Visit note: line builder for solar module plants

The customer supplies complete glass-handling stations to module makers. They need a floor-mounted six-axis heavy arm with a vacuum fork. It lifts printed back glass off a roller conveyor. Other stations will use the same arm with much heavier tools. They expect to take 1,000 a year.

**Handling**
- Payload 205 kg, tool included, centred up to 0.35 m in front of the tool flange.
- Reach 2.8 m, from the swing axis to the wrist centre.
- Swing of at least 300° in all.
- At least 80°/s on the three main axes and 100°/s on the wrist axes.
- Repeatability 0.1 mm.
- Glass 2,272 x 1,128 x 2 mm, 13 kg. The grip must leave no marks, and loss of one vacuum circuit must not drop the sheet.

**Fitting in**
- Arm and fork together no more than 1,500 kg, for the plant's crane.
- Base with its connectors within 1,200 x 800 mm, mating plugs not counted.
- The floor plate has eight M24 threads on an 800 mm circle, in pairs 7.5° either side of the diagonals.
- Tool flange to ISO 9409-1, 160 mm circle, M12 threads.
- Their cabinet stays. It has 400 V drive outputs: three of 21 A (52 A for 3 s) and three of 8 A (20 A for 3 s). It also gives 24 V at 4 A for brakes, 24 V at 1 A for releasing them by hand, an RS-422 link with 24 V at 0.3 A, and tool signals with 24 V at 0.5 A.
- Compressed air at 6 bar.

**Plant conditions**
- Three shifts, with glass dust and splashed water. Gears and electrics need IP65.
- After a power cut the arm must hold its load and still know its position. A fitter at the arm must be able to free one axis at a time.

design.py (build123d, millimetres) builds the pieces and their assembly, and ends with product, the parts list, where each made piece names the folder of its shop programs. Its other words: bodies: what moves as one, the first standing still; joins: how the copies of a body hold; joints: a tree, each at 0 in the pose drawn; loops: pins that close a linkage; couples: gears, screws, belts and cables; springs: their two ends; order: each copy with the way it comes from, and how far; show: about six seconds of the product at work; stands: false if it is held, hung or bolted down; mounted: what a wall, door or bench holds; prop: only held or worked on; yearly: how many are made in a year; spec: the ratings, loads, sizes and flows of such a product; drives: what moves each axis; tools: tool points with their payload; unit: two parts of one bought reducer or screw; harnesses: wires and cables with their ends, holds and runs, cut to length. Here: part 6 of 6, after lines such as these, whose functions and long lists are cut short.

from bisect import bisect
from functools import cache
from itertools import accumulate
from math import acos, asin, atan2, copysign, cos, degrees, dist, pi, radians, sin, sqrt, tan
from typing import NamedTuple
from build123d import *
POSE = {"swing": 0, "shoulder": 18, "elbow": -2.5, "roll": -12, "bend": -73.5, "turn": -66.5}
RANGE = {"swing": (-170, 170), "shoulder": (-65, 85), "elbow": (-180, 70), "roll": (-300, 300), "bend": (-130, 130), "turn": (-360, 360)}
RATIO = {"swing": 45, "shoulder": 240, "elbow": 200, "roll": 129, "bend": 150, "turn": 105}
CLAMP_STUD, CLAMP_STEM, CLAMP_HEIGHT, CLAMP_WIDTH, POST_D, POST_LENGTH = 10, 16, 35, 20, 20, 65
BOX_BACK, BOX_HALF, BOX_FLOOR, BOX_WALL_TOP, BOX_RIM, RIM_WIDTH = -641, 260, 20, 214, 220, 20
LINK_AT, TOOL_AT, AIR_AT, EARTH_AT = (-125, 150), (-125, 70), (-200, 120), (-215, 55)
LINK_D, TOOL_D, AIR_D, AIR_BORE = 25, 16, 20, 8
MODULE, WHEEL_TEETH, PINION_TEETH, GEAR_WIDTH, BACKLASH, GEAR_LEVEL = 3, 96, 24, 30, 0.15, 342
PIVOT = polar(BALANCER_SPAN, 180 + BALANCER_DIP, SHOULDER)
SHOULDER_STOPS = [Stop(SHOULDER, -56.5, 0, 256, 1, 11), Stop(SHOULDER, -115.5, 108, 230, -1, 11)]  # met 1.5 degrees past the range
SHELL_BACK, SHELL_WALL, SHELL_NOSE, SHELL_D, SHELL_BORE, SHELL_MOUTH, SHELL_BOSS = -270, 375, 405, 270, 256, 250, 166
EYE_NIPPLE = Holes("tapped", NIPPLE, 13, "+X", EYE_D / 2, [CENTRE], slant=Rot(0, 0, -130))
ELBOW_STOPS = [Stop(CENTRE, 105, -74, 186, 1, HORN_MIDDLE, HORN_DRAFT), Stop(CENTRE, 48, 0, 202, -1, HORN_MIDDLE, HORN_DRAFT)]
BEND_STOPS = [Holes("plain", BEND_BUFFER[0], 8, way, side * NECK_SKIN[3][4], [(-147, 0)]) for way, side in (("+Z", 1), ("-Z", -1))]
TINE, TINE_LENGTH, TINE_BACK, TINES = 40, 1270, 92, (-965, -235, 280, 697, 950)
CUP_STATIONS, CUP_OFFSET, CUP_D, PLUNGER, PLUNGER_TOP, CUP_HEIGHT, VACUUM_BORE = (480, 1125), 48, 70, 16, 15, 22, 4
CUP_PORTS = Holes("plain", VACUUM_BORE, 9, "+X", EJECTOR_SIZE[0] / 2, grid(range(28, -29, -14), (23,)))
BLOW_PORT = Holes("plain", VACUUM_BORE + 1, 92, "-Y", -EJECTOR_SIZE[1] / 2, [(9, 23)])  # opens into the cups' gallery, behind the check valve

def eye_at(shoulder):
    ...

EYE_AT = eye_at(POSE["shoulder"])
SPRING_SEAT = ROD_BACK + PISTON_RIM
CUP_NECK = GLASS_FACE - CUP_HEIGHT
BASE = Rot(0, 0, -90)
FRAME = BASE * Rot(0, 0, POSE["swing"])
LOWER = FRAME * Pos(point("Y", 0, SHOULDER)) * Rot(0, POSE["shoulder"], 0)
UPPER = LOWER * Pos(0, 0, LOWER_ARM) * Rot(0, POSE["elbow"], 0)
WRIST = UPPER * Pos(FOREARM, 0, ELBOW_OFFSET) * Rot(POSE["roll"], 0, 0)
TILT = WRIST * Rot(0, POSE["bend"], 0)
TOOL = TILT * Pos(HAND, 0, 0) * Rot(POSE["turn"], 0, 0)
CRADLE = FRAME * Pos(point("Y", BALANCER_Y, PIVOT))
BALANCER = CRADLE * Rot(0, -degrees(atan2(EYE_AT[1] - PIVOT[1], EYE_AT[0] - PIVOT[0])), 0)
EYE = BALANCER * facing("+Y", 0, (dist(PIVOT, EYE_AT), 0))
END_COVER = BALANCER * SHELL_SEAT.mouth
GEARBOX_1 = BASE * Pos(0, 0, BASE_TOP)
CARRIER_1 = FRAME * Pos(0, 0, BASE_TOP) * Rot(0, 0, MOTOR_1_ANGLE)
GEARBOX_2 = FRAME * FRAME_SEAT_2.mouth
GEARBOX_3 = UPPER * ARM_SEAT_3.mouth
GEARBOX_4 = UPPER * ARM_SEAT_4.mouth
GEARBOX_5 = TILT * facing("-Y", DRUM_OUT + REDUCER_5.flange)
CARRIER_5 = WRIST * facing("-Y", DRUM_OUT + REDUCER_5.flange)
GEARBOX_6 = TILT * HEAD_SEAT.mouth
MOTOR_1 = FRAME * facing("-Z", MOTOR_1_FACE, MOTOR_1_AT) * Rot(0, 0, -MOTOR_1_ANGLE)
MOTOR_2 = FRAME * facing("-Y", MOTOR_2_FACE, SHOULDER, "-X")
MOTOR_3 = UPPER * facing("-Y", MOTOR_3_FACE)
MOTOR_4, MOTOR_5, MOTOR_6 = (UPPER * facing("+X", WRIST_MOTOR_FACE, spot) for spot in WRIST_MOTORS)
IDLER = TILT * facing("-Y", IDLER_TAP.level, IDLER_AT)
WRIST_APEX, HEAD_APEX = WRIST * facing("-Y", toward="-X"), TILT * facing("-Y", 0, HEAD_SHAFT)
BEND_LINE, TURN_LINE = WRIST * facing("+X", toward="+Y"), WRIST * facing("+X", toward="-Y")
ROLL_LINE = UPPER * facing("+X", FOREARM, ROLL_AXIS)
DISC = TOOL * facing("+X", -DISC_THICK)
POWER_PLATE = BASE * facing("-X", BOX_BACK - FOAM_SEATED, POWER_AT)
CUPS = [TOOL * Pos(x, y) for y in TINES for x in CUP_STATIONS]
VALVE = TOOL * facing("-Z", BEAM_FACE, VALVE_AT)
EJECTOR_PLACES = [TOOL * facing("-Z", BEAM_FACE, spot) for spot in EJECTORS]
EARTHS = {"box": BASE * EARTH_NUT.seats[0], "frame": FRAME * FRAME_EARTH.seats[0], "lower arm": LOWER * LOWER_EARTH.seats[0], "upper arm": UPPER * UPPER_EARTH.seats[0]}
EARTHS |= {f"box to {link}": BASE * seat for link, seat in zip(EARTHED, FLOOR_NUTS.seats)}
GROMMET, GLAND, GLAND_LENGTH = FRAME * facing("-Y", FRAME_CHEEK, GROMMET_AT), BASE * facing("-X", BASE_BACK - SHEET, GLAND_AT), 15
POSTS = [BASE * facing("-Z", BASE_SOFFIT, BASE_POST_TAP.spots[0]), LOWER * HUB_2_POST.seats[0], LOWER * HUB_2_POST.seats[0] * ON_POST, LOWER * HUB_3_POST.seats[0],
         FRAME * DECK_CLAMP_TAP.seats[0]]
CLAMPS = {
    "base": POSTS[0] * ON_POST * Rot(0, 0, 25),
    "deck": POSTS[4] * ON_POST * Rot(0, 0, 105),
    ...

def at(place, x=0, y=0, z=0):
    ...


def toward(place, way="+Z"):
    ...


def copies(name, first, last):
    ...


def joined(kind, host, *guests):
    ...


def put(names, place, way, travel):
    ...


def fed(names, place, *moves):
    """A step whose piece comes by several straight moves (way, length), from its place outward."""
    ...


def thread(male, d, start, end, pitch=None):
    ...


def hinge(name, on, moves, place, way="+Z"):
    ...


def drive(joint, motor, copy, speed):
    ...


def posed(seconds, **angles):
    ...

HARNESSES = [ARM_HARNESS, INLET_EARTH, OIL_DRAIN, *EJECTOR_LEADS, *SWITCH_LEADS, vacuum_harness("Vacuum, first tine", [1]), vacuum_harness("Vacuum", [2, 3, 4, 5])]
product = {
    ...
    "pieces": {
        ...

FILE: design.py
        "Slot nut": {"bought": "slot nut 8, M8", "finish": "zinc steel", "material": "steel", "grams": 18, "threads": [thread(False, 8, 3, -7)]},
        "Plunger": {"bought": "spring plunger M16 with push-in fitting for 6 mm hose", "finish": "nickel", "material": "brass", "grams": 130, "threads": [thread(True, PLUNGER, TINE_BACK - 30, TINE_BACK + 24), thread(True, 8, CUP_NECK, CUP_NECK + 8)]},
        "Plunger nut": {"bought": "ISO4035 M16"},
        "Suction cup": {"bought": "bellows suction cup 70, non-marking, M8 insert", "finish": "grey rubber", "material": "rubber NBR", "grams": 35, "threads": [thread(False, 8, 0, 12)]},
        "Valve block": {"bought": "valve terminal, three 3/2 solenoid valves 24 V 1 W, the third with two outlets", "finish": "dark grey paint", "material": "aluminium", "grams": 620},
        "Junction box": {"bought": "sealed sensor junction box 100x120x34, 24 V, with three M8 sockets", "finish": "white plastic", "material": "PC", "grams": 190},
        "Ejector": {"bought": "vacuum ejector -75 kPa with filter, check valve, vacuum switch 24 V, five cup ports, and a one-way blow-off port on the cup side", "finish": "#3c6ea5 plastic", "material": "PA6", "grams": 240},
        "Glass": {"bought": "solar back glass 2272 x 1128 x 2", "finish": "clear", "material": "glass", "grams": 12800, "prop": True},
        "Screw M12x40": {"bought": "ISO4762 M12x40"},
        "Screw M16x140": {"bought": "ISO4762 M16x140"},
        "Screw M6x25": {"bought": "ISO4762 M6x25"},
        "Cable clamp 32": {"bought": "rubber-lined cable clamp 32 with M10 foot", "finish": "black plastic", "material": "PA6", "grams": 45, "threads": [thread(True, CLAMP_STUD, 0, -14)]},
        "Cable clamp 36": {"bought": "rubber-lined cable clamp 36 with M10 foot", "finish": "black plastic", "material": "PA6", "grams": 45, "threads": [thread(True, CLAMP_STUD, 0, -14)]},
        "Screw M12x50": {"bought": "ISO4762 M12x50"},
        "Screw M16x60": {"bought": "ISO4762 M16x60"},
        "Screw M10x45": {"bought": "ISO4762 M10x45"},
        "Screw M16x50": {"bought": "ISO4762 M16x50"},
        "Screw M8x40": {"bought": "ISO4762 M8x40"},
        "Screw M10x80": {"bought": "ISO4762 M10x80"},
        "Screw M5x25": {"bought": "ISO4762 M5x25"},
        "Screw M4x12": {"bought": "ISO4762 M4x12"},
        "Screw M8x25": {"bought": "ISO4762 M8x25"},
        "Screw M8x20": {"bought": "ISO4762 M8x20"},
        "Screw M10x35": {"bought": "ISO4762 M10x35"},
        "Screw M10x25": {"bought": "ISO4762 M10x25"},
        "Cable clamp 28": {"bought": "rubber-lined cable clamp 28 with M10 foot", "finish": "black plastic", "material": "PA6", "grams": 40, "threads": [thread(True, CLAMP_STUD, 0, -14)]},
        "Cable clamp 22": {"bought": "rubber-lined cable clamp 22 with M10 foot", "finish": "black plastic", "material": "PA6", "grams": 40, "threads": [thread(True, CLAMP_STUD, 0, -14)]},
        "Grommet": {"bought": "split multi-cable gland IP67 for a 63 mm hole, 14 cables", "finish": "black rubber", "material": "rubber EPDM", "grams": 85},
        "Box gland": {"bought": "split multi-cable gland IP67 for a 63 mm hole, 13 cables", "finish": "black rubber", "material": "rubber EPDM", "grams": 60},
        "Tube gland": {"bought": "split multi-cable gland IP67 for a 92 mm hole, 13 cables", "finish": "black rubber", "material": "rubber EPDM", "grams": 130},
        "Cable clamp 25": {"bought": "rubber-lined cable clamp 25 with M10 foot", "finish": "black plastic", "material": "PA6", "grams": 40, "threads": [thread(True, CLAMP_STUD, 0, -14)]},
        "Screw M16x80": {"bought": "ISO4762 M16x80"},
        "Screw M10x30": {"bought": "ISO4762 M10x30"},
        "Screw M16x25": {"bought": "ISO4762 M16x25"},
        "Screw M8x16": {"bought": "ISO4762 M8x16"},
        "Lock washer": {"bought": "serrated lock washer DIN 6798 A 6.4, for the earth lug", "finish": "zinc steel", "material": "steel", "grams": 0.35},
        "Lock washer M5": {"bought": "serrated lock washer DIN 6798 A 5.3", "finish": "zinc steel", "material": "steel", "grams": 0.25},
        "Lock washer M8": {"bought": "serrated lock washer DIN 6798 A 8.4", "finish": "zinc steel", "material": "steel", "grams": 0.75},
        "Screw M6x10": {"bought": "ISO4762 M6x10"},
        "Screw M5x10": {"bought": "ISO4762 M5x10"},
        "Screw M4x10": {"bought": "ISO4762 M4x10"},
        "Screw M12x35": {"bought": "ISO4762 M12x35"},
        "Cable clamp 16": {"bought": "rubber-lined cable clamp 16 with M10 foot", "finish": "black plastic", "material": "PA6", "grams": 40, "threads": [thread(True, CLAMP_STUD, 0, -14)]},
        "Screw M5x65": {"bought": "ISO4762 M5x65"},
        "Screw M5x45": {"bought": "ISO4762 M5x45"},
        "Screw M3x6": {"bought": "ISO4762 M3x6"},
        "Screw M6x16": {"bought": "ISO4762 M6x16"},
        "Screw M6x30": {"bought": "ISO4762 M6x30"},
        "Screw M5x12": {"bought": "ISO4762 M5x12"},
    },
    "bodies": {
        "base": ["Base-1", "Stop pin-1", "Damper-1", "Set screw M8x20-1", "Reducer 1 case-1", "Reducer 1 main bearing-1", "Reducer 1 main bearing-2", "Reducer 1 seal-1",
            "Reducer 1 O-ring-1", *copies("Screw M12x40", 1, 24), "Sump cover-1", "Drain union-1", "Drain cock-1", *copies("Screw M6x25", 1, 12), "Clamp post-1",
            "Cable clamp 36-1", "Connector box-1", "Box side-1", "Box side-2", "Box rim-1", "Box gland-1", *copies("Clinch nut M5", 1, 8), *copies("Clinch nut M6", 1, 4),
            *copies("Lock washer M8", 1, 4), *copies("Screw M8x16", 1, 4), "Link socket-1", "Link socket nut-1", "Tool socket-1", "Tool socket nut-1", "Air socket-1",
            "Air socket nut-1", "Lock washer-1", *copies("Lock washer", 5, 7), "Screw M6x10-1", *copies("Screw M6x10", 5, 7), "Plate gasket-1", "Plate gasket-2", "Connector plate-1",
            *copies("Clinch nut M4", 1, 4), "Blank plate-1", *copies("Screw M5x10", 1, 8), "Power socket-1", *copies("Screw M4x10", 1, 4), "Lid gasket-1", "Box lid-1",
            *copies("Lock washer M5", 1, 18), *copies("Screw M5x12", 1, 18), "Cable tray-1", "Seal housing-1", "Tube seal-1", "Tube seal-2", "Bearing 6822 outer-1",
            *copies("Screw M6x16", 15, 22)],
        "frame": ["Reducer 1 carrier-1", "Reducer 1 cycloid set-1", *copies("Screw M12x40", 25, 32), "Frame-1", *copies("Screw M16x140", 1, 9),
            *copies("Oil plug", 1, 4), "Clamp post-5", "Cable clamp 36-2", "Cable tube-1", "Tube liner-1", "Main motor-1", "Main motor-2", "Main stator-1", "Main stator-2",
            "Main brake-1", "Main brake-2", "Main resolver-1", "Main resolver-2", "Main motor O-ring-1", "Main motor O-ring-2", "Reducer 2 case-1",
            "Reducer 2 main bearing-1", "Reducer 2 main bearing-2", "Reducer 2 seal-1", "Reducer 2 O-ring-1", *copies("Screw M12x50", 1, 24), "Buffer-1", "Buffer-2",
            *copies("Reducer 1 input bearing", 1, 2), "Trunnion keeper-1", "Trunnion keeper-2", "Grease nipple-1", "Grease nipple-2", "Screw M4x12-9", "Screw M4x12-10",
            "Grommet-1", "Cable clamp 25-1", "Cable clamp 25-2", "Cradle-1", *copies("Screw M16x80", 1, 6), "Bearing NA4907 outer-1",
            "Bearing NA4907 outer-2", "Lock washer-2", "Screw M6x10-2", *copies("Clinch nut M4", 5, 8), "Screw M4x10-5", "Screw M4x10-6", "Pocket cover-1",
            *copies("Standoff", 1, 10), "Measurement board-1", "Brake board-1", *copies("Brake button", 1, 6), *copies("Screw M3x6", 1, 10), "Hatch-1",
            "Button guard-1", "Pocket gasket-1", "Hatch gasket-1", "Button membrane-1", *copies("Screw M6x16", 1, 14), "Bearing 6822 inner-1", "Tube gland-1"],
        "swing input": ["Reducer 1 input-1", "Wheel key-1", "Swing wheel-1"],
        "rotor 1": ["Main motor key-1", "Main rotor-1", "Swing pinion-1"],
        "lower arm": [*copies("Clamp post", 2, 4), "Reducer 2 carrier-1", "Reducer 2 cycloid set-1", "Sealing cap-1", "Sealing cap-2", "Lower arm-1",
            *copies("Screw M16x60", 1, 12), "Cable clamp 32-1", "Cable clamp 32-2", "Reducer 3 carrier-1", "Reducer 3 cycloid set-1",
            *copies("Screw M16x50", 1, 12), "Bearing 22208 inner-1", "Eye spacer-1", "Eye spacer-2", "Ear pin-1", "Washer M16-1", "Screw M16x25-1",
            "Lock washer-3", "Screw M6x10-3"],
        "rotor 2": ["Main motor key-2", "Main rotor-2", "Reducer 2 input-1", "Set screw M6x8-1"],
        "upper arm": [*copies("Screw M12x40", 33, 36), "Oil plug-6", "Main motor-3", "Main stator-3", "Main brake-3", "Main resolver-3", "Main motor O-ring-3",
            "Oil plug-5", "Buffer-3", "Buffer-4", *copies("Motor slide", 1, 3), *copies("Washer M8", 1, 24), *copies("Screw M8x25", 75, 86), "Belt lid-1",
            *copies("Screw M5x10", 9, 12), "Cable clamp 32-3", "Hand lid-1", *copies("Screw M5x12", 19, 22), "Grease plug-1", "Grease plug-2",
            "Upper arm-1", "Input seal-1", "Reducer 3 case-1", "Reducer 3 main bearing-1", "Reducer 3 main bearing-2", "Reducer 3 seal-1", "Reducer 3 O-ring-1",
            *copies("Screw M10x45", 1, 24), "Roll cover-1", "Roll seal-1", "Reducer 4 case-1", "Reducer 4 main bearing-1", "Reducer 4 main bearing-2",
            "Reducer 4 seal-1", *copies("Screw M8x40", 1, 16), *copies("Screw M8x25", 13, 24), *copies("Screw M8x20", 13, 20), "Belt case-1",
            *copies("Screw M10x25", 1, 6), "Bearing 6009 outer-1", *copies("Arm belt", 1, 3), "Motor plate-1", *copies("Wrist motor", 1, 3),
            *copies("Wrist stator", 1, 3), *copies("Wrist brake", 1, 3), *copies("Wrist resolver", 1, 3), "Cable clamp 28-1", "Cable clamp 28-2",
            "Cable clamp 22-1", "Cable clamp 22-2", "Lock washer-4", "Screw M6x10-4"],
        "rotor 3": ["Main motor key-3", "Main rotor-3", "Set screw M6x8-2", "Reducer 3 input-1"],
        "roll shaft": ["Roll shaft-1", "Bearing 6006 outer-1", "Key-1", "Key-8", "Reducer 4 input-1", "Bearing 6009 inner-1", "Roll pulley-1"],
        "wrist": ["Oil plug-7", "Bend buffer-1", "Bend buffer-2", "Cross seal-1", "Reducer 4 carrier-1", "Reducer 4 cycloid set-1", "Wrist housing-1", "Bearing 6906 outer-1", "Bearing 6906 outer-2", "Neck sleeve-1",
            "Reducer 5 carrier-1", "Reducer 5 cycloid set-1", *copies("Screw M10x80", 1, 12), "Cartridge-1", "Bearing 6002 outer-1", "Bearing 6002 outer-2",
            *copies("Screw M5x25", 1, 4), "Bearing 6815 inner-1", *copies("Screw M10x35", 1, 12), "Reducer 4 input bearing-1", *copies("Reducer 5 input bearing", 1, 2)],
        "bend shaft": ["Key-2", "Key-9", "Bend shaft-1", "Needle bush 15-1", "Needle bush 15-2", "Bearing 6906 inner-1", "Bearing 6906 inner-2", "Mitre shim-1",
            "Long mitre gear-1", "Bend pulley-1", "Bearing 6006 inner-1", "Bearing 6202 outer-1", "Shaft steady-1", "Shaft steady-2", "Thrust washer-1"],
        "turn shaft": ["Key-3", "Key-10", "Turn shaft-1", "Thrust bearing-1", "Thrust washer-2", "Small mitre gear-1", "Turn pulley-1", "Bearing 6202 inner-1"],
        "tilt": [*copies("Screw M8x40", 17, 32), "Tilt housing-1", "Reducer 5 case-1", "Reducer 5 main bearing-1", "Reducer 5 main bearing-2", "Reducer 5 seal-1",
            "Drum cover-1", "Cartridge-2", "Bearing 6002 outer-3", "Bearing 6002 outer-4", *copies("Screw M5x25", 5, 8), "Bearing 6815 outer-1", "Wrist belt-1",
            "Belt cover-1", *copies("Screw M4x12", 1, 8), "Reducer 6 case-1", "Reducer 6 main bearing-1", "Reducer 6 main bearing-2", "Reducer 6 seal-1",
            *copies("Screw M8x25", 1, 12), "Idler eccentric-1", *copies("Bearing 6002 inner", 5, 6), "Screw M6x30-1", "Cross seal-2", *copies("Grease plug", 3, 5)],
        "idler": copies("Bearing 6002 outer", 5, 6),
        "bend input": ["Large mitre gear-1", "Reducer 5 input-1"],
        "cross shaft": ["Key-4", "Key-5", "Small mitre gear-2", "Bearing 6002 inner-1", "Bearing 6002 inner-2", "Cross shaft-1", "Spacer-1", "Spacer-2", "Wrist pulley-1"],
        "head shaft": ["Key-6", "Key-7", "Small mitre gear-3", "Bearing 6002 inner-3", "Bearing 6002 inner-4", "Cross shaft-2", "Spacer-3", "Spacer-4", "Wrist pulley-2"],
        "tool": ["Reducer 6 carrier-1", "Reducer 6 cycloid set-1", *copies("Screw M8x25", 25, 74), "Turning disc-1", *copies("Screw M8x20", 1, 12),
            *copies("Screw M8x20", 25, 39), *copies("Screw M10x25", 7, 12), "Cable clamp 28-3", "Cable clamp 22-3", "Cable clamp 22-4",
            *copies("Screw M8x16", 5, 14), "Dowel-1", "Adapter foot-1", "Adapter back-1", "Gusset-1", "Gusset-2", "Centring plug-1", *copies("Screw M12x35", 1, 6),
            "Cross beam-1", *copies("Tine", 1, 5), *copies("Slot nut", 1, 25), *copies("Root plate", 1, 5), *copies("Cup bracket", 1, 10),
            *copies("Plunger", 1, 10), *copies("Plunger nut", 1, 20), *copies("Suction cup", 1, 10), "Cable clamp 16-1", "Cable clamp 16-2", "Valve block-1",
            "Ejector-1", "Ejector-2", "Screw M5x65-1", "Screw M5x65-2", "Junction box-1", *copies("Screw M5x45", 1, 8), *copies("Reducer 6 input bearing", 1, 2), "Glass-1"],
        "turn input": ["Small mitre gear-4", "Reducer 6 input-1"],
        "rotor 4": ["Wrist motor key-1", "Wrist rotor-1", "Motor pulley-1", "Pulley spacer-1", "Pulley spacer-2"],
        "rotor 5": ["Wrist motor key-2", "Wrist rotor-2", "Motor pulley-2", "Pulley spacer-3"],
        "rotor 6": ["Wrist motor key-3", "Wrist rotor-3", "Motor pulley-3"],
        "balancer": [*copies("Screw M8x20", 21, 24), "Balancer shell-1", "Guide ring-1", "Rod wiper-1", "End cover-1", "Guide bar-1", "End cap-1", *copies("Screw M10x30", 1, 12),
            "Trunnion spacer-1", "Trunnion spacer-2", "Bearing NA4907 inner-1", "Bearing NA4907 inner-2", "Trunnion pin-1", "Trunnion pin-2"],
        "balancer rod": ["Outer spring-1", "Inner spring-1", "Core spring-1", "Piston rod-1", "Guide bush-1", "Piston-1", "Rod eye-1", "Bearing 22208 outer-1", "Grease nipple-3"],
    },
    # Glue is retaining compound, which seals too. The hubs of the wrist's shafts slide onto their keys with it, up to a bearing or shim, and are warmed to come off.
    # The buffers of axis 5 are bonded into their pockets with polyurethane adhesive.
    # Flange sealant lies under the frame, the tube's collar, the connector box, the sump cover, the seal housing and the wrist's reducers and covers.
    # Screws are class 12.9; they, the posts and the rod eye are set with thread locker, which seals through holes. Sealant and locker have no join here
    "joins": [
        *joined("press", "Frame-1", "Grommet-1", "Cable tube-1"), *joined("press", "Cable tube-1", "Tube liner-1", "Bearing 6822 inner-1"), *joined("press", "Tube liner-1", "Tube gland-1"),
        *joined("press", "Stop pin-1", "Damper-1"), *joined("press", "Seal housing-1", "Tube seal-1", "Tube seal-2", "Bearing 6822 outer-1"),
        *joined("press", "Reducer 1 input-1", "Swing wheel-1"), *joined("press", "Main rotor-1", "Swing pinion-1"),
        *joined("press", "Reducer 2 carrier-1", "Sealing cap-1"), *joined("press", "Reducer 3 carrier-1", "Sealing cap-2"),
        *joined("press", "Upper arm-1", "Input seal-1"), *joined("glue", "Upper arm-1", "Roll cover-1"), *joined("press", "Roll cover-1", "Roll seal-1"),
        *joined("press", "Roll shaft-1", "Reducer 4 input-1", "Bearing 6009 inner-1"), *joined("glue", "Roll shaft-1", "Roll pulley-1"),
        *joined("press", "Bend shaft-1", "Needle bush 15-1", "Needle bush 15-2", "Shaft steady-1", "Shaft steady-2", "Bearing 6906 inner-2"), *joined("glue", "Bend shaft-1", "Long mitre gear-1", "Bend pulley-1", "Bearing 6006 inner-1"),
        *joined("glue", "Turn shaft-1", "Small mitre gear-1", "Turn pulley-1", "Bearing 6202 inner-1"),
        *joined("press", "Belt case-1", "Bearing 6009 outer-1"), *joined("press", "Bend pulley-1", "Bearing 6202 outer-1"),
        *([f"Motor pulley-{k}", f"Wrist rotor-{k}", "press"] for k in (1, 2, 3)),
        *joined("glue", "Wrist housing-1", "Bend buffer-1", "Bend buffer-2"),
        *joined("press", "Reducer 5 input-1", "Large mitre gear-1"), *joined("press", "Reducer 6 input-1", "Small mitre gear-4"),
        *joined("press", "Cross shaft-1", "Bearing 6002 inner-1", "Bearing 6002 inner-2"), *joined("glue", "Cross shaft-1", "Small mitre gear-2", "Wrist pulley-1"),
        *joined("press", "Cross shaft-2", "Bearing 6002 inner-3", "Bearing 6002 inner-4"), *joined("glue", "Cross shaft-2", "Small mitre gear-3", "Wrist pulley-2"),
        *joined("press", "Cartridge-1", "Cross seal-1", "Bearing 6002 outer-1", "Bearing 6002 outer-2", "Bearing 6815 inner-1"), *joined("glue", "Tilt housing-1", "Bearing 6815 outer-1"),
        *joined("press", "Cartridge-2", "Cross seal-2", "Bearing 6002 outer-3", "Bearing 6002 outer-4"), *joined("glue", "Idler eccentric-1", *copies("Bearing 6002 inner", 5, 6)),
        *joined("press", "Balancer shell-1", "Guide ring-1", "Rod wiper-1", "Trunnion pin-1", "Trunnion pin-2"),
        *joined("press", "Piston rod-1", "Guide bush-1", "Piston-1"), *joined("press", "End cover-1", "Guide bar-1"),
        *joined("press", "Ear pin-1", "Bearing 22208 inner-1"), *joined("press", "Rod eye-1", "Bearing 22208 outer-1"), *joined("press", "Lower arm-1", "Ear pin-1"),
        *([f"Bearing NA4907 inner-{k}", f"Trunnion pin-{k}", "press"] for k in (1, 2)), *joined("press", "Cradle-1", "Bearing NA4907 outer-1", "Bearing NA4907 outer-2"),
        *joined("weld", "Connector box-1", "Box side-1", "Box side-2", "Box rim-1"), *joined("weld", "Box rim-1", "Box side-1", "Box side-2"),
        *joined("press", "Connector box-1", "Box gland-1", *copies("Clinch nut M5", 1, 8), *copies("Clinch nut M6", 1, 4)),
        *joined("press", "Connector plate-1", *copies("Clinch nut M4", 1, 4)), *joined("press", "Pocket cover-1", *copies("Clinch nut M4", 5, 8)),
        *joined("solder", "Brake board-1", *copies("Brake button", 1, 6)),
        *joined("press", "Turning disc-1", "Dowel-1"), *joined("press", "Adapter foot-1", "Centring plug-1"),
        *joined("weld", "Adapter foot-1", "Adapter back-1", "Gusset-1", "Gusset-2"), *joined("weld", "Adapter back-1", "Gusset-1", "Gusset-2"),
    ],
    "order": [
        {"put": ["Base-1"]},
        put(["Stop pin-1"], BASE, "+Z", 75),
        put(["Set screw M8x20-1"], BASE, "+Y", 25),
        put(["Damper-1"], BASE, "+Z", 110),
        put(["Reducer 1 case-1", "Reducer 1 main bearing-1", "Reducer 1 main bearing-2", "Reducer 1 seal-1", "Reducer 1 O-ring-1", "Reducer 1 carrier-1", "Reducer 1 cycloid set-1", "Reducer 1 input-1", *copies("Reducer 1 input bearing", 1, 2), "Wheel key-1"], BASE, "+Z", 130),
        put(copies("Screw M12x40", 1, 24), GEARBOX_1, "+Z", 45),
        put(["Swing wheel-1"], BASE, "+Z", 40),
        put(["Frame-1"], BASE, "+Z", 100),
        put(copies("Screw M16x140", 1, 9), CARRIER_1, "-Z", 145),
        {"group": "sump", "steps": [
            {"put": ["Sump cover-1"]},
            put(["Drain union-1"], BASE, "-Z", 20),
        ]},
        put(["@sump"], BASE, "-Z", 200),
        put(copies("Screw M6x25", 1, 12), BASE, "-Z", 30),
        put(["Drain cock-1"], BASE, "+Y", 45),
        put(["Clamp post-1"], POSTS[0], "+Z", 20),
        put(["Cable clamp 36-1"], CLAMPS["base"], "+Z", 16),
        put(["Cable tube-1"], FRAME, "+Z", 255),
        {"group": "seal housing", "steps": [
            {"put": ["Seal housing-1"]},
            put(["Tube seal-1"], BASE, "+Z", 45),
            put(["Tube seal-2"], BASE, "+Z", 35),
            put(["Bearing 6822 inner-1", "Bearing 6822 outer-1"], BASE, "+Z", 20),
        ]},
        put(["@seal housing"], BASE, "-Z", 55),
        put(copies("Screw M6x16", 15, 22), BASE, "-Z", 20),
        put(["Tube liner-1"], FRAME, "+Z", 265),
        put(["Tube gland-1"], FRAME, "+Z", 20),
        {"group": "swing motor", "steps": [
            {"put": ["Main motor-1", "Main stator-1", "Main brake-1", "Main resolver-1", "Main motor O-ring-1", "Main motor key-1", "Main rotor-1"]},
            put(["Swing pinion-1"], MOTOR_1, "+Z", 40),
        ]},
        put(["@swing motor"], MOTOR_1, "-Z", 90),
        put(copies("Screw M12x40", 25, 28), MOTOR_1, "-Z", 45),
        put(["Oil plug-1", "Oil plug-2"], FRAME, "+Z", 15),
        put(["Oil plug-3", "Oil plug-4"], FRAME, "+Y", 15),
        put(["Reducer 2 case-1", "Reducer 2 main bearing-1", "Reducer 2 main bearing-2", "Reducer 2 seal-1", "Reducer 2 O-ring-1", "Reducer 2 carrier-1", "Reducer 2 cycloid set-1"], FRAME, "-Y", 150),
        put(["Sealing cap-1"], FRAME, "-Y", 15),
        put(copies("Screw M12x50", 1, 24), GEARBOX_2, "+Z", 55),
        {"group": "shoulder motor", "steps": [
            {"put": ["Main motor-2", "Main stator-2", "Main brake-2", "Main resolver-2", "Main motor O-ring-2", "Main motor key-2", "Main rotor-2"]},
            put(["Reducer 2 input-1"], MOTOR_2, "+Z", 80),
            put(["Set screw M6x8-1"], MOTOR_2, "-X", 12),
        ]},
        put(["@shoulder motor"], MOTOR_2, "-Z", 150),
        put(copies("Screw M12x40", 29, 32), MOTOR_2, "-Z", 45),
        *(put([f"Buffer-{k}"], FRAME * stop.tap.seats[0], "+Z", 20) for k, stop in enumerate(SHOULDER_STOPS, 1)),
        put(["Lower arm-1"], LOWER, "-Y", 80),
        put(copies("Screw M16x60", 1, 12), LOWER, "-Y", 65),
        put(["Clamp post-2"], POSTS[1], "+Z", 20),
        put(["Clamp post-3"], POSTS[2], "+Z", 20),
        put(["Cable clamp 32-1"], CLAMPS["shoulder"], "+Z", 16),
        {"group": "upper arm", "steps": [
            {"put": ["Upper arm-1"]},
            put(["Input seal-1"], UPPER, "-Y", 80),
            put(["Reducer 3 case-1", "Reducer 3 main bearing-1", "Reducer 3 main bearing-2", "Reducer 3 seal-1", "Reducer 3 O-ring-1", "Reducer 3 carrier-1", "Reducer 3 cycloid set-1"], UPPER, "-Y", 60),
            put(copies("Screw M10x45", 1, 24), GEARBOX_3, "+Z", 50),
            put(["Sealing cap-2"], UPPER, "-Y", 15),
            *(put([f"Buffer-{k}"], UPPER * stop.tap.seats[0], "+Z", 20) for k, stop in enumerate(ELBOW_STOPS, 3)),
            put(["Oil plug-5", "Oil plug-6"], UPPER, "-Z", 45),
            {"group": "elbow motor", "steps": [
                {"put": ["Main motor-3", "Main stator-3", "Main brake-3", "Main resolver-3", "Main motor O-ring-3", "Main motor key-3", "Main rotor-3"]},
                put(["Reducer 3 input-1"], MOTOR_3, "+Z", 80),
                put(["Set screw M6x8-2"], MOTOR_3, "-X", 12),
            ]},
            put(["@elbow motor"], MOTOR_3, "-Z", 240),
            put(copies("Screw M12x40", 33, 36), MOTOR_3, "-Z", 45),
        ]},
        put(["@upper arm"], LOWER, "+Y", 70),
        put(copies("Screw M16x50", 1, 12), LOWER, "-Y", 55),
        put(["Clamp post-4"], POSTS[3], "+Z", 20),
        put(["Cable clamp 32-2"], CLAMPS["elbow"], "+Z", 16),
        {"group": "roll cover", "steps": [
            {"put": ["Roll cover-1"]},
            put(["Roll seal-1"], UPPER, "-X", 15),
        ]},
        put(["@roll cover"], UPPER, "+X", 55),
        {"group": "roll drive", "steps": [
            {"put": ["Roll shaft-1"]},
            put(["Key-1"], ROLL_LINE, "+X", 8),
            put(["Reducer 4 case-1", "Reducer 4 main bearing-1", "Reducer 4 main bearing-2", "Reducer 4 seal-1", "Reducer 4 carrier-1", "Reducer 4 cycloid set-1", "Reducer 4 input-1", "Reducer 4 input bearing-1"], UPPER, "+X", 30),
        ]},
        put(["@roll drive"], UPPER, "+X", 1020),
        put(copies("Screw M8x40", 1, 16), GEARBOX_4, "+Z", 45),
        put(["Grease plug-1"], UPPER, "+Y", 12),
        put(["Grease plug-2"], UPPER, "-Y", 12),
        {"group": "wrist", "steps": [
            {"put": ["Wrist housing-1"]},
            {"group": "bend shaft", "steps": [
                {"put": ["Bend shaft-1"]},
                put(["Shaft steady-2"], WRIST, "-X", 910),
                put(["Shaft steady-1"], WRIST, "-X", 460),
                put(["Needle bush 15-1"], WRIST, "+X", 55),
                put(["Needle bush 15-2"], WRIST, "+X", 15),
                put(["Bearing 6906 inner-2", "Bearing 6906 outer-2"], WRIST, "+X", 50),
                put(["Neck sleeve-1"], WRIST, "-X", 1345),
                put(["Bearing 6906 inner-1", "Bearing 6906 outer-1"], WRIST, "-X", 1115),
                put(["Mitre shim-1"], WRIST, "+X", 42),
                put(["Key-2"], BEND_LINE, "+X", 8),
            ]},
            put(["@bend shaft"], WRIST, "-X", 300),
            fed(["Long mitre gear-1"], WRIST, ("+X", 42), ("+Y", 100)),
            put(["Turn shaft-1"], WRIST, "-X", 1420),
            fed(["Thrust washer-1", "Thrust bearing-1", "Thrust washer-2"], WRIST, ("+X", 35), ("+Y", 90)),
            fed(["Key-3"], WRIST, ("-Y", 3.5), ("+X", 30), ("+Y", 90)),
            fed(["Small mitre gear-1"], WRIST, ("+X", 30), ("+Y", 90)),
            put(["Oil plug-7"], WRIST, "+Z", 15),
            *(put([f"Bend buffer-{k}"], WRIST, stop.way, 15) for k, stop in enumerate(BEND_STOPS, 1)),
            put(["Tilt housing-1"], TILT, "+X", 220),
            {"group": "bend reducer", "steps": [
                {"put": ["Reducer 5 case-1", "Reducer 5 main bearing-1", "Reducer 5 main bearing-2", "Reducer 5 seal-1", "Reducer 5 carrier-1", "Reducer 5 cycloid set-1", "Reducer 5 input-1", *copies("Reducer 5 input bearing", 1, 2)]},
                put(["Large mitre gear-1"], WRIST, "-Y", 30),
            ]},
            put(["@bend reducer"], WRIST, "+Y", 100),
            {"group": "cross shaft", "steps": [
                {"put": ["Cartridge-1"]},
                put(["Cross seal-1"], WRIST_APEX, "-Z", 20),
                # A cross shaft passes its seal in a fitting sleeve, which is drawn off before the second bearing goes on.
                {"group": "shaft and bearing 1", "steps": [
                    {"put": ["Cross shaft-1"]},
                    put(["Bearing 6002 inner-2", "Bearing 6002 outer-2"], WRIST_APEX, "+Z", 35),
                ]},
                put(["@shaft and bearing 1"], WRIST_APEX, "+Z", 75),
                put(["Bearing 6002 inner-1", "Bearing 6002 outer-1"], WRIST_APEX, "-Z", 35),
                put(["Spacer-1"], WRIST_APEX, "-Z", 25),
                put(["Spacer-2"], WRIST_APEX, "+Z", 28),
                put(["Key-4", "Key-5"], WRIST_APEX, "+X", 8),
                put(["Small mitre gear-2"], WRIST_APEX, "-Z", 22),
            ]},
            put(["@cross shaft"], WRIST_APEX, "+Z", 105),
            put(["Bearing 6815 inner-1", "Bearing 6815 outer-1"], TILT, "-Y", 50),
            # Cartridge and reducer are screwed down only now, when this bearing has lined them up.
            put(copies("Screw M5x25", 1, 4), WRIST_APEX, "+Z", 30),
            put(copies("Screw M10x80", 1, 12), CARRIER_5, "-Z", 85),
            put(["Drum cover-1"], TILT, "+Y", 20),
            put(copies("Screw M8x40", 17, 32), GEARBOX_5, "-Z", 45),
            put(["Wrist pulley-1"], WRIST_APEX, "+Z", 35),
            {"group": "head shaft", "steps": [
                {"put": ["Cartridge-2"]},
                put(["Cross seal-2"], HEAD_APEX, "-Z", 20),
                {"group": "shaft and bearing 2", "steps": [
                    {"put": ["Cross shaft-2"]},
                    put(["Bearing 6002 inner-4", "Bearing 6002 outer-4"], HEAD_APEX, "+Z", 35),
                ]},
                put(["@shaft and bearing 2"], HEAD_APEX, "+Z", 75),
                put(["Bearing 6002 inner-3", "Bearing 6002 outer-3"], HEAD_APEX, "-Z", 35),
                put(["Spacer-3"], HEAD_APEX, "-Z", 25),
                put(["Spacer-4"], HEAD_APEX, "+Z", 28),
                put(["Key-6", "Key-7"], HEAD_APEX, "+X", 8),
                put(["Small mitre gear-3"], HEAD_APEX, "-Z", 22),
            ]},
            put(["@head shaft"], HEAD_APEX, "+Z", 105),
            put(copies("Screw M5x25", 5, 8), HEAD_APEX, "+Z", 30),
            put(["Wrist belt-1"], TILT, "-Y", 30),
            put(["Wrist pulley-2"], HEAD_APEX, "+Z", 35),
            {"group": "idler", "steps": [
                {"put": ["Idler eccentric-1"]},
                put(["Bearing 6002 inner-5", "Bearing 6002 outer-5"], IDLER, "+Z", 22),
                put(["Bearing 6002 inner-6", "Bearing 6002 outer-6"], IDLER, "+Z", 13),
            ]},
            put(["@idler"], IDLER, "+Z", 35),
            put(["Screw M6x30-1"], IDLER, "+Z", 45),
            put(["Belt cover-1"], TILT, "-Y", 20),
            put(copies("Screw M4x12", 1, 8), TILT, "-Y", 17),
            {"group": "turn reducer", "steps": [
                {"put": ["Reducer 6 case-1", "Reducer 6 main bearing-1", "Reducer 6 main bearing-2", "Reducer 6 seal-1", "Reducer 6 carrier-1", "Reducer 6 cycloid set-1", "Reducer 6 input-1", *copies("Reducer 6 input bearing", 1, 2)]},
                put(["Small mitre gear-4"], TILT, "-X", 25),
            ]},
            put(["@turn reducer"], TILT, "+X", 60),
            put(copies("Screw M8x25", 1, 12), GEARBOX_6, "+Z", 30),
            put(["Grease plug-3"], TILT, "+Y", 12),
            put(["Grease plug-4"], TILT, "+Z", 35),
            put(["Grease plug-5"], TILT, "-Z", 15),
            put(["Turning disc-1"], TOOL, "+X", 15),
            put(copies("Screw M8x20", 1, 12), DISC, "+Z", 25),
        ]},
        put(["@wrist"], WRIST, "+X", 1160),
        fed(copies("Screw M10x35", 1, 6), WRIST, ("+X", 42), ("+Z", 160)),
        fed(copies("Screw M10x35", 7, 12), WRIST, ("+X", 42), ("-Z", 160)),
        put(["Belt case-1"], UPPER, "-X", 115),
        put(copies("Screw M10x25", 1, 6), UPPER, "-X", 30),
        put(["Bearing 6009 inner-1", "Bearing 6009 outer-1"], UPPER, "-X", 110),
        put(["Key-8"], ROLL_LINE, "+X", 8),
        {"group": "roll pulley", "steps": [
            {"put": ["Roll pulley-1"]},
            put(["Bearing 6006 inner-1", "Bearing 6006 outer-1"], UPPER, "-X", 10),
        ]},
        put(["@roll pulley"], UPPER, "-X", 90),
        put(["Arm belt-1"], UPPER, "-X", 90),
        put(["Key-9"], BEND_LINE, "+X", 8),
        {"group": "bend pulley", "steps": [
            {"put": ["Bend pulley-1"]},
            put(["Bearing 6202 inner-1", "Bearing 6202 outer-1"], UPPER, "-X", 10),
        ]},
        put(["@bend pulley"], UPPER, "-X", 90),
        put(["Arm belt-2"], UPPER, "-X", 90),
        put(["Key-10"], TURN_LINE, "+X", 8),
        put(["Turn pulley-1"], UPPER, "-X", 90),
        put(["Arm belt-3"], UPPER, "-X", 90),
        put(["Motor plate-1"], UPPER, "-X", 20),
        put(copies("Screw M8x20", 13, 20), UPPER, "-X", 25),
        # Each slide goes in at the inner end of its slots. A hand leads the slack belt onto the pulley, in sight through the hand hole or the window,
        # and the slide is drawn outward before its screws are tightened
        {"group": "roll motor", "steps": [
            {"put": ["Wrist motor-1", "Wrist stator-1", "Wrist brake-1", "Wrist resolver-1", "Wrist motor key-1", "Wrist rotor-1"]},
            put(["Pulley spacer-1"], MOTOR_4, "+Z", 85),
            put(["Pulley spacer-2"], MOTOR_4, "+Z", 85),
            put(["Motor pulley-1"], MOTOR_4, "+Z", 85),
            put(["Motor slide-1"], MOTOR_4, "+Z", 100),
            put(copies("Washer M8", 1, 4), MOTOR_4, "-Z", 10),
            put(copies("Screw M8x25", 13, 16), MOTOR_4, "-Z", 30),
        ]},
        put(["@roll motor"], MOTOR_4, "-Z", 90),
        put(copies("Washer M8", 13, 16), MOTOR_4, "-Z", 10),
        put(copies("Screw M8x25", 75, 78), MOTOR_4, "-Z", 30),
        {"group": "bend motor", "steps": [
            {"put": ["Wrist motor-2", "Wrist stator-2", "Wrist brake-2", "Wrist resolver-2", "Wrist motor key-2", "Wrist rotor-2"]},
            put(["Pulley spacer-3"], MOTOR_5, "+Z", 85),
            put(["Motor pulley-2"], MOTOR_5, "+Z", 85),
            put(["Motor slide-2"], MOTOR_5, "+Z", 100),
            put(copies("Washer M8", 5, 8), MOTOR_5, "-Z", 10),
            put(copies("Screw M8x25", 17, 20), MOTOR_5, "-Z", 30),
        ]},
        put(["@bend motor"], MOTOR_5, "-Z", 90),
        put(copies("Washer M8", 17, 20), MOTOR_5, "-Z", 10),
        put(copies("Screw M8x25", 79, 82), MOTOR_5, "-Z", 30),
        {"group": "turn motor", "steps": [
            {"put": ["Wrist motor-3", "Wrist stator-3", "Wrist brake-3", "Wrist resolver-3", "Wrist motor key-3", "Wrist rotor-3"]},
            put(["Motor pulley-3"], MOTOR_6, "+Z", 85),
            put(["Motor slide-3"], MOTOR_6, "+Z", 100),
            put(copies("Washer M8", 9, 12), MOTOR_6, "-Z", 10),
            put(copies("Screw M8x25", 21, 24), MOTOR_6, "-Z", 30),
        ]},
        put(["@turn motor"], MOTOR_6, "-Z", 90),
        put(copies("Washer M8", 21, 24), MOTOR_6, "-Z", 10),
        put(copies("Screw M8x25", 83, 86), MOTOR_6, "-Z", 30),
        put(["Belt lid-1"], UPPER, "-X", 250),
        put(copies("Screw M5x10", 9, 12), UPPER, "-X", 15),
        put(["Hand lid-1"], UPPER, "-Z", 10),
        put(copies("Screw M5x12", 19, 22), UPPER, "-Z", 15),
        put(["Cable clamp 32-3"], CLAMPS["arm"], "+Z", 16),
        put(["Cable clamp 28-1"], CLAMPS["hose"], "+Z", 16),
        put(["Cable clamp 28-2"], CLAMPS["flank"], "+Z", 16),
        put(["Cable clamp 22-1"], CLAMPS["crown"], "+Z", 16),
        put(["Cable clamp 22-2"], CLAMPS["case"], "+Z", 16),
        put(["Grommet-1"], GROMMET, "+Z", 25),

        put(["Clamp post-5"], POSTS[4], "+Z", 20),
        put(["Cable clamp 36-2"], CLAMPS["deck"], "+Z", 16),
        put(["Cable clamp 25-1"], CLAMPS["cheek"], "+Z", 16),
        put(["Cable clamp 25-2"], CLAMPS["pocket"], "+Z", 16),
        put(["Cradle-1"], FRAME, "+Z", 20),
        fed(copies("Screw M16x80", 1, 6), FRAME, ("-Z", 120), ("-X", 200)),
        {"group": "balancer", "steps": [
            {"put": ["Balancer shell-1"]},
            put(["Guide ring-1"], BALANCER, "+X", 35),
            put(["Rod wiper-1"], BALANCER, "+X", 12),
            put(["Outer spring-1", "Inner spring-1", "Core spring-1"], BALANCER, "-X", 655),
            {"group": "piston", "steps": [
                {"put": ["Piston rod-1"]},
                put(["Guide bush-1"], BALANCER, "-X", 30),
                put(["Piston-1"], BALANCER, "+X", 715),
            ]},
            put(["@piston"], BALANCER, "-X", 755),
            # A press holds the piston against the springs, with 7.5 kN, until the end cover is screwed down
            {"group": "end cover", "steps": [
                {"put": ["End cover-1"]},
                put(["Guide bar-1"], END_COVER, "+Z", 370),
                put(["End cap-1"], END_COVER, "+Z", 10),
                put(copies("Screw M8x20", 21, 24), END_COVER, "+Z", 25),
            ]},
            put(["@end cover"], END_COVER, "+Z", 360),
            put(copies("Screw M10x30", 1, 12), END_COVER, "+Z", 35),
            {"group": "rod eye", "steps": [
                {"put": ["Rod eye-1"]},
                put(["Bearing 22208 inner-1", "Bearing 22208 outer-1"], EYE, "+Z", 35),
                put(["Eye spacer-1"], EYE, "+Z", 15),
                put(["Eye spacer-2"], EYE, "-Z", 15),
                put(["Grease nipple-3"], EYE * EYE_NIPPLE.seats[0], "+Z", 10),
            ]},
            put(["@rod eye"], BALANCER, "+X", 40),
        ]},
        fed(["@balancer"], BALANCER, ("-X", 110), ("+Z", 300)),
        put(["Trunnion spacer-1"], CRADLE, "+Y", 60),
        put(["Bearing NA4907 inner-1", "Bearing NA4907 outer-1"], CRADLE, "+Y", 55),
        put(["Trunnion pin-1"], CRADLE, "+Y", 95),
        put(["Trunnion keeper-1"], CRADLE, "+Y", 30),
        put(copies("Screw M6x16", 1, 4), CRADLE, "+Y", 20),
        put(["Grease nipple-1"], CRADLE, "+Y", 10),
        put(["Trunnion spacer-2"], CRADLE, "-Y", 60),
        put(["Bearing NA4907 inner-2", "Bearing NA4907 outer-2"], CRADLE, "-Y", 55),
        put(["Trunnion pin-2"], CRADLE, "-Y", 95),
        put(["Trunnion keeper-2"], CRADLE, "-Y", 30),
        put(copies("Screw M6x16", 5, 8), CRADLE, "-Y", 20),
        put(["Grease nipple-2"], CRADLE, "-Y", 10),
        # The ear pin goes in, and comes out, with the lower arm upright and four long M8 screws in place of the cap's jacking the piston
        put(["Ear pin-1"], LOWER, "+Y", 104),
        put(["Washer M16-1"], LOWER, "-Y", 10),
        put(["Screw M16x25-1"], LOWER, "-Y", 30),
        {"group": "box", "steps": [
            {"put": ["Connector box-1"]},
            put(copies("Clinch nut M5", 1, 8), BASE, "+X", 8),
            put(["Clinch nut M6-1"], BASE, "-X", 8),
            put(copies("Clinch nut M6", 2, 4), BASE, "-Z", 8),
            put(["Box side-1"], BASE, "-Y", 10),
            put(["Box side-2"], BASE, "+Y", 10),
            put(["Box rim-1"], BASE, "+Z", 10),
            put(["Box gland-1"], BASE, "-X", 20),
        ]},
        put(["@box"], BASE, "-X", 20),
        fed(copies("Lock washer M8", 1, 4), BASE, ("-X", 130), ("+Z", 200)),
        fed(copies("Screw M8x16", 1, 4), BASE, ("-X", 130), ("+Z", 200)),
        put(["Link socket-1"], BASE, "-X", 20),
        fed(["Link socket nut-1"], BASE, ("+X", 45), ("+Z", 200)),
        put(["Tool socket-1"], BASE, "-X", 20),
        fed(["Tool socket nut-1"], BASE, ("+X", 45), ("+Z", 200)),
        put(["Air socket-1"], BASE, "-X", 20),
        fed(["Air socket nut-1"], BASE, ("+X", 45), ("+Z", 200)),
        *(fed([f"{name}-1"], BASE, ("+X", 45), ("+Z", 200)) for name in ("Lock washer", "Screw M6x10")),
        *(put([f"{name}-{k}"], place, "+Z", 15) for k, place in enumerate(EARTHS.values(), 1) if k > 1 for name in ("Lock washer", "Screw M6x10")),
        put(["Plate gasket-1", "Plate gasket-2"], BASE, "-X", 10),
        {"group": "connector plate", "steps": [
            {"put": ["Connector plate-1"]},
            put(copies("Clinch nut M4", 1, 4), POWER_PLATE, "-Z", 8),
        ]},
        put(["@connector plate"], BASE, "-X", 20),
        put(["Blank plate-1"], BASE, "-X", 20),
        put(copies("Screw M5x10", 1, 8), BASE, "-X", 15),
        put(["Power socket-1"], BASE, "-X", 25),
        put(copies("Screw M4x10", 1, 4), POWER_PLATE, "+Z", 15),
        put(["Dowel-1"], TOOL, "+X", 20),
        {"group": "adapter", "steps": [
            {"put": ["Adapter foot-1"]},
            put(["Adapter back-1"], TOOL, "+X", 20),
            put(["Gusset-1", "Gusset-2"], TOOL, "+X", 20),
            put(["Centring plug-1"], TOOL, "-X", 20),
        ]},
        put(["@adapter"], TOOL, "+X", 25),
        put(copies("Screw M12x35", 1, 6), TOOL, "+X", 40),
        put(["Cross beam-1"], TOOL, "+Z", 20),
        put(copies("Screw M10x25", 7, 12), TOOL, "-Z", 30),
        {"group": "tine 1", "steps": [
            {"put": ["Tine-1"]},
            put(copies("Slot nut", 1, 5), TOOL, "+X", 1270),
            put(["Root plate-1"], TOOL, "+Z", 10),
            put(copies("Screw M8x20", 25, 27), TOOL, "+Z", 25),
        ]},
        put(["@tine 1"], TOOL, "-Z", 20),
        {"group": "tine 2", "steps": [
            {"put": ["Tine-2"]},
            put(copies("Slot nut", 6, 10), TOOL, "+X", 1270),
            put(["Root plate-2"], TOOL, "+Z", 10),
            put(copies("Screw M8x20", 28, 30), TOOL, "+Z", 25),
        ]},
        put(["@tine 2"], TOOL, "-Z", 20),
        {"group": "tine 3", "steps": [
            {"put": ["Tine-3"]},
            put(copies("Slot nut", 11, 15), TOOL, "+X", 1270),
            put(["Root plate-3"], TOOL, "+Z", 10),
            put(copies("Screw M8x20", 31, 33), TOOL, "+Z", 25),
        ]},
        put(["@tine 3"], TOOL, "-Z", 20),
        {"group": "tine 4", "steps": [
            {"put": ["Tine-4"]},
            put(copies("Slot nut", 16, 20), TOOL, "+X", 1270),
            put(["Root plate-4"], TOOL, "+Z", 10),
            put(copies("Screw M8x20", 34, 36), TOOL, "+Z", 25),
        ]},
        put(["@tine 4"], TOOL, "-Z", 20),
        {"group": "tine 5", "steps": [
            {"put": ["Tine-5"]},
            put(copies("Slot nut", 21, 25), TOOL, "+X", 1270),
            put(["Root plate-5"], TOOL, "+Z", 10),
            put(copies("Screw M8x20", 37, 39), TOOL, "+Z", 25),
        ]},
        put(["@tine 5"], TOOL, "-Z", 20),
        put(copies("Screw M8x25", 25, 74), TOOL, "-Z", 30),
        put(copies("Cup bracket", 1, 10), TOOL, "+Z", 10),
        put(copies("Screw M8x16", 5, 14), TOOL, "+Z", 21),
        put(copies("Plunger", 1, 10), TOOL, "-Z", 70),
        put(copies("Plunger nut", 1, 10), TOOL, "-Z", 80),
        put(copies("Plunger nut", 11, 20), TOOL, "+Z", 60),
        put(copies("Suction cup", 1, 10), TOOL, "+Z", 12),
        put(["Cable clamp 28-3"], CLAMPS["fork"], "+Z", 16),
        put(["Cable clamp 22-3"], CLAMPS["root 2"], "+Z", 16),
        put(["Cable clamp 22-4"], CLAMPS["root 3"], "+Z", 16),
        put(["Cable clamp 16-1"], CLAMPS["root 4"], "+Z", 16),
        put(["Cable clamp 16-2"], CLAMPS["root 5"], "+Z", 16),
        put(["Valve block-1", "Junction box-1", "Ejector-1", "Ejector-2"], TOOL, "-Z", 20),
        put(["Screw M5x65-1", "Screw M5x65-2"], VALVE, "+Z", 70),
        put(copies("Screw M5x45", 1, 8), VALVE, "+Z", 50),
        {"group": "board cover", "steps": [
            {"put": ["Pocket cover-1"]},
            put(copies("Clinch nut M4", 5, 8), FRAME, "-Y", 8),
            put(copies("Standoff", 1, 10), FRAME, "-Y", 8),
            put(["Measurement board-1"], FRAME, "-Y", 10),
            {"group": "brake unit", "steps": [
                {"put": ["Brake board-1"]},
                put(copies("Brake button", 1, 6), FRAME, "+Y", 10),
            ]},
            put(["@brake unit"], FRAME, "-Y", 25),
            put(copies("Screw M3x6", 1, 10), FRAME, "-Y", 11),
            put(["Hatch gasket-1", "Button membrane-1"], FRAME, "+Y", 10),
            put(["Hatch-1", "Button guard-1"], FRAME, "+Y", 10),
            put(["Screw M4x10-5", "Screw M4x10-6"], FRAME, "+Y", 15),
            put(["Screw M4x12-9", "Screw M4x12-10"], FRAME, "+Y", 17),
        ]},
        put(["Pocket gasket-1"], FRAME, "+Y", 10),
        put(["@board cover"], FRAME, "+Y", 45),
        put(copies("Screw M6x16", 9, 14), FRAME, "+Y", 20),
        put(["Lid gasket-1"], BASE, "+Z", 10),
        put(["Box lid-1"], BASE, "+Z", 20),
        put(copies("Lock washer M5", 1, 12), BASE, "+Z", 10),
        put(copies("Screw M5x12", 1, 12), BASE, "+Z", 15),
        put(["Cable tray-1"], BASE, "-Z", 20),
        put(copies("Lock washer M5", 13, 18), BASE, "-Z", 10),
        put(copies("Screw M5x12", 13, 18), BASE, "-Z", 15),
        put(["Glass-1"], TOOL, "+Z", 30),
    ],
    # The ranges are those of the bare arm, and end short of the stop pin and the buffers. The fork meets the arm within those of elbow and wrist
    "joints": [
        hinge("swing", "base", "frame", FRAME),
        hinge("shoulder", "frame", "lower arm", LOWER, "+Y"),
        hinge("elbow", "lower arm", "upper arm", GEARBOX_3, "-Z"),
        hinge("roll", "upper arm", "wrist", GEARBOX_4),
        hinge("bend", "wrist", "tilt", TILT, "+Y"),
        hinge("turn", "tilt", "tool", GEARBOX_6),
        hinge("swing input", "frame", "swing input", CARRIER_1),
        hinge("rotor 1", "frame", "rotor 1", MOTOR_1, "-Z"),
        hinge("rotor 2", "frame", "rotor 2", MOTOR_2, "-Z"),
        hinge("rotor 3", "upper arm", "rotor 3", MOTOR_3, "-Z"),
        hinge("rotor 4", "upper arm", "rotor 4", MOTOR_4),
        hinge("rotor 5", "upper arm", "rotor 5", MOTOR_5),
        hinge("rotor 6", "upper arm", "rotor 6", MOTOR_6),
        hinge("roll shaft", "upper arm", "roll shaft", GEARBOX_4),
        hinge("bend shaft", "wrist", "bend shaft", BEND_LINE),
        hinge("turn shaft", "wrist", "turn shaft", TURN_LINE),
        hinge("bend input", "wrist", "bend input", CARRIER_5, "-Z"),
        hinge("cross shaft", "wrist", "cross shaft", WRIST_APEX),
        hinge("head shaft", "tilt", "head shaft", HEAD_APEX),
        hinge("idler", "tilt", "idler", IDLER),
        hinge("turn input", "tilt", "turn input", GEARBOX_6),
        hinge("balancer swing", "frame", "balancer", CRADLE, "+Y"),
        {"name": "balancer stroke", "type": "slide", "on": "balancer", "moves": "balancer rod", "at": at(BALANCER, SHELL_NOSE), "axis": toward(BALANCER, "+X"),
         "range": [dist(PIVOT, eye_at(angle)) - dist(PIVOT, EYE_AT) for angle in (0, RANGE["shoulder"][1])]},
    ],
    "loops": [{"between": ["balancer rod", "lower arm"], "at": at(EYE), "axis": toward(EYE)}],
    # Each ratio holds while the other axes stand. Rolling also carries rotors 5 and 6 along one to one, and bending rotor 6
    "couples": [
        {"follows": "swing input", "drive": "swing", "ratio": RATIO["swing"], "between": ["Reducer 1 input-1", "Reducer 1 cycloid set-1"], "unit": True},
        {"follows": "rotor 1", "drive": "swing input", "ratio": -WHEEL_TEETH / PINION_TEETH, "between": ["Swing pinion-1", "Swing wheel-1"]},
        {"follows": "rotor 2", "drive": "shoulder", "ratio": RATIO["shoulder"], "between": ["Reducer 2 input-1", "Reducer 2 cycloid set-1"], "unit": True},
        {"follows": "rotor 3", "drive": "elbow", "ratio": -RATIO["elbow"], "between": ["Reducer 3 input-1", "Reducer 3 cycloid set-1"], "unit": True},
        {"follows": "roll shaft", "drive": "roll", "ratio": RATIO["roll"], "between": ["Reducer 4 input-1", "Reducer 4 cycloid set-1"], "unit": True},
        {"follows": "rotor 4", "drive": "roll shaft", "between": ["Motor pulley-1", "Roll pulley-1"], "belt": "Arm belt-1"},
        {"follows": "bend input", "drive": "bend", "ratio": -RATIO["bend"], "between": ["Reducer 5 input-1", "Reducer 5 case-1"], "unit": True},
        {"follows": "bend shaft", "drive": "bend input", "ratio": 1, "between": ["Long mitre gear-1", "Large mitre gear-1"]},
        {"follows": "rotor 5", "drive": "bend shaft", "between": ["Motor pulley-2", "Bend pulley-1"], "belt": "Arm belt-2"},
        {"follows": "turn input", "drive": "turn", "ratio": RATIO["turn"], "between": ["Reducer 6 input-1", "Reducer 6 cycloid set-1"], "unit": True},
        {"follows": "head shaft", "drive": "turn input", "ratio": -1, "between": ["Small mitre gear-3", "Small mitre gear-4"]},
        {"follows": "cross shaft", "drive": "head shaft", "between": ["Wrist pulley-1", "Wrist pulley-2"], "belt": "Wrist belt-1"},
        {"follows": "idler", "drive": "head shaft", "between": ["Bearing 6002 outer-5", "Wrist pulley-2"], "belt": "Wrist belt-1", "crossed": True},
        {"follows": "turn shaft", "drive": "cross shaft", "ratio": 1, "between": ["Small mitre gear-1", "Small mitre gear-2"]},
        {"follows": "rotor 6", "drive": "turn shaft", "between": ["Motor pulley-3", "Turn pulley-1"], "belt": "Arm belt-3"},
    ],
    "springs": [{"copy": name, "from": ["balancer rod", at(BALANCER, SPRING_SEAT)], "to": ["balancer", at(BALANCER, SHELL_WALL)]} for name in ("Outer spring-1", "Inner spring-1", "Core spring-1")],
    "drives": [
        drive("swing", "Main", 1, 100),
        drive("shoulder", "Main", 2, 90),
        drive("elbow", "Main", 3, 90),
        drive("roll", "Wrist", 1, 170),
        drive("bend", "Wrist", 2, 120) | {"with": "roll"},
        drive("turn", "Wrist", 3, 190) | {"with": "bend"},  # and with roll
    ],
    "tools": [{"on": "Turning disc-1", "at": at(TOOL), "payload_kg": 205}],
    "harnesses": HARNESSES,
    "show": [
        posed(2, swing=50, shoulder=5, elbow=10, roll=0, bend=-15, turn=0),
        posed(1.5, swing=90, shoulder=45, elbow=20, roll=0, bend=-65, turn=0),
        posed(1.5, swing=0, shoulder=-32, elbow=10, roll=30, bend=-30, turn=-30),
        posed(1.5, **POSE),
    ],
    "stands": False,
    "mounted": ["Base-1"],
    "spec": {
        "grams": 1275000 + 45000,  # the arm, and the fork by estimate
        "volts": 400,
        "mates": [["Turning disc-1", "PCD 160"], ["Base-1", "PCD 800"]],
        # The air enters at the union, each cup is sucked out through its plunger, and blown off through its ejector; the hoses between them stand under harnesses
        "flows": [{"of": "air", "bar": 6, "in": at(BASE, BOX_BACK - 20, *AIR_AT), "out": at(BASE, BOX_BACK + 12, *AIR_AT), "bore": AIR_BORE - 1},
                  {"of": "air", "in": at(CUPS[0], 0, CUP_OFFSET, CUP_NECK + 10), "out": at(CUPS[0], 0, CUP_OFFSET, PLUNGER_TOP + 2), "bore": VACUUM_BORE - 1},
                  {"of": "air", "in": at(EJECTOR_PLACES[0] * BLOW_PORT.seats[0], z=-2), "out": at(EJECTOR_PLACES[0] * CUP_PORTS.seats[0], z=-2), "bore": VACUUM_BORE - 1}],
    },
}
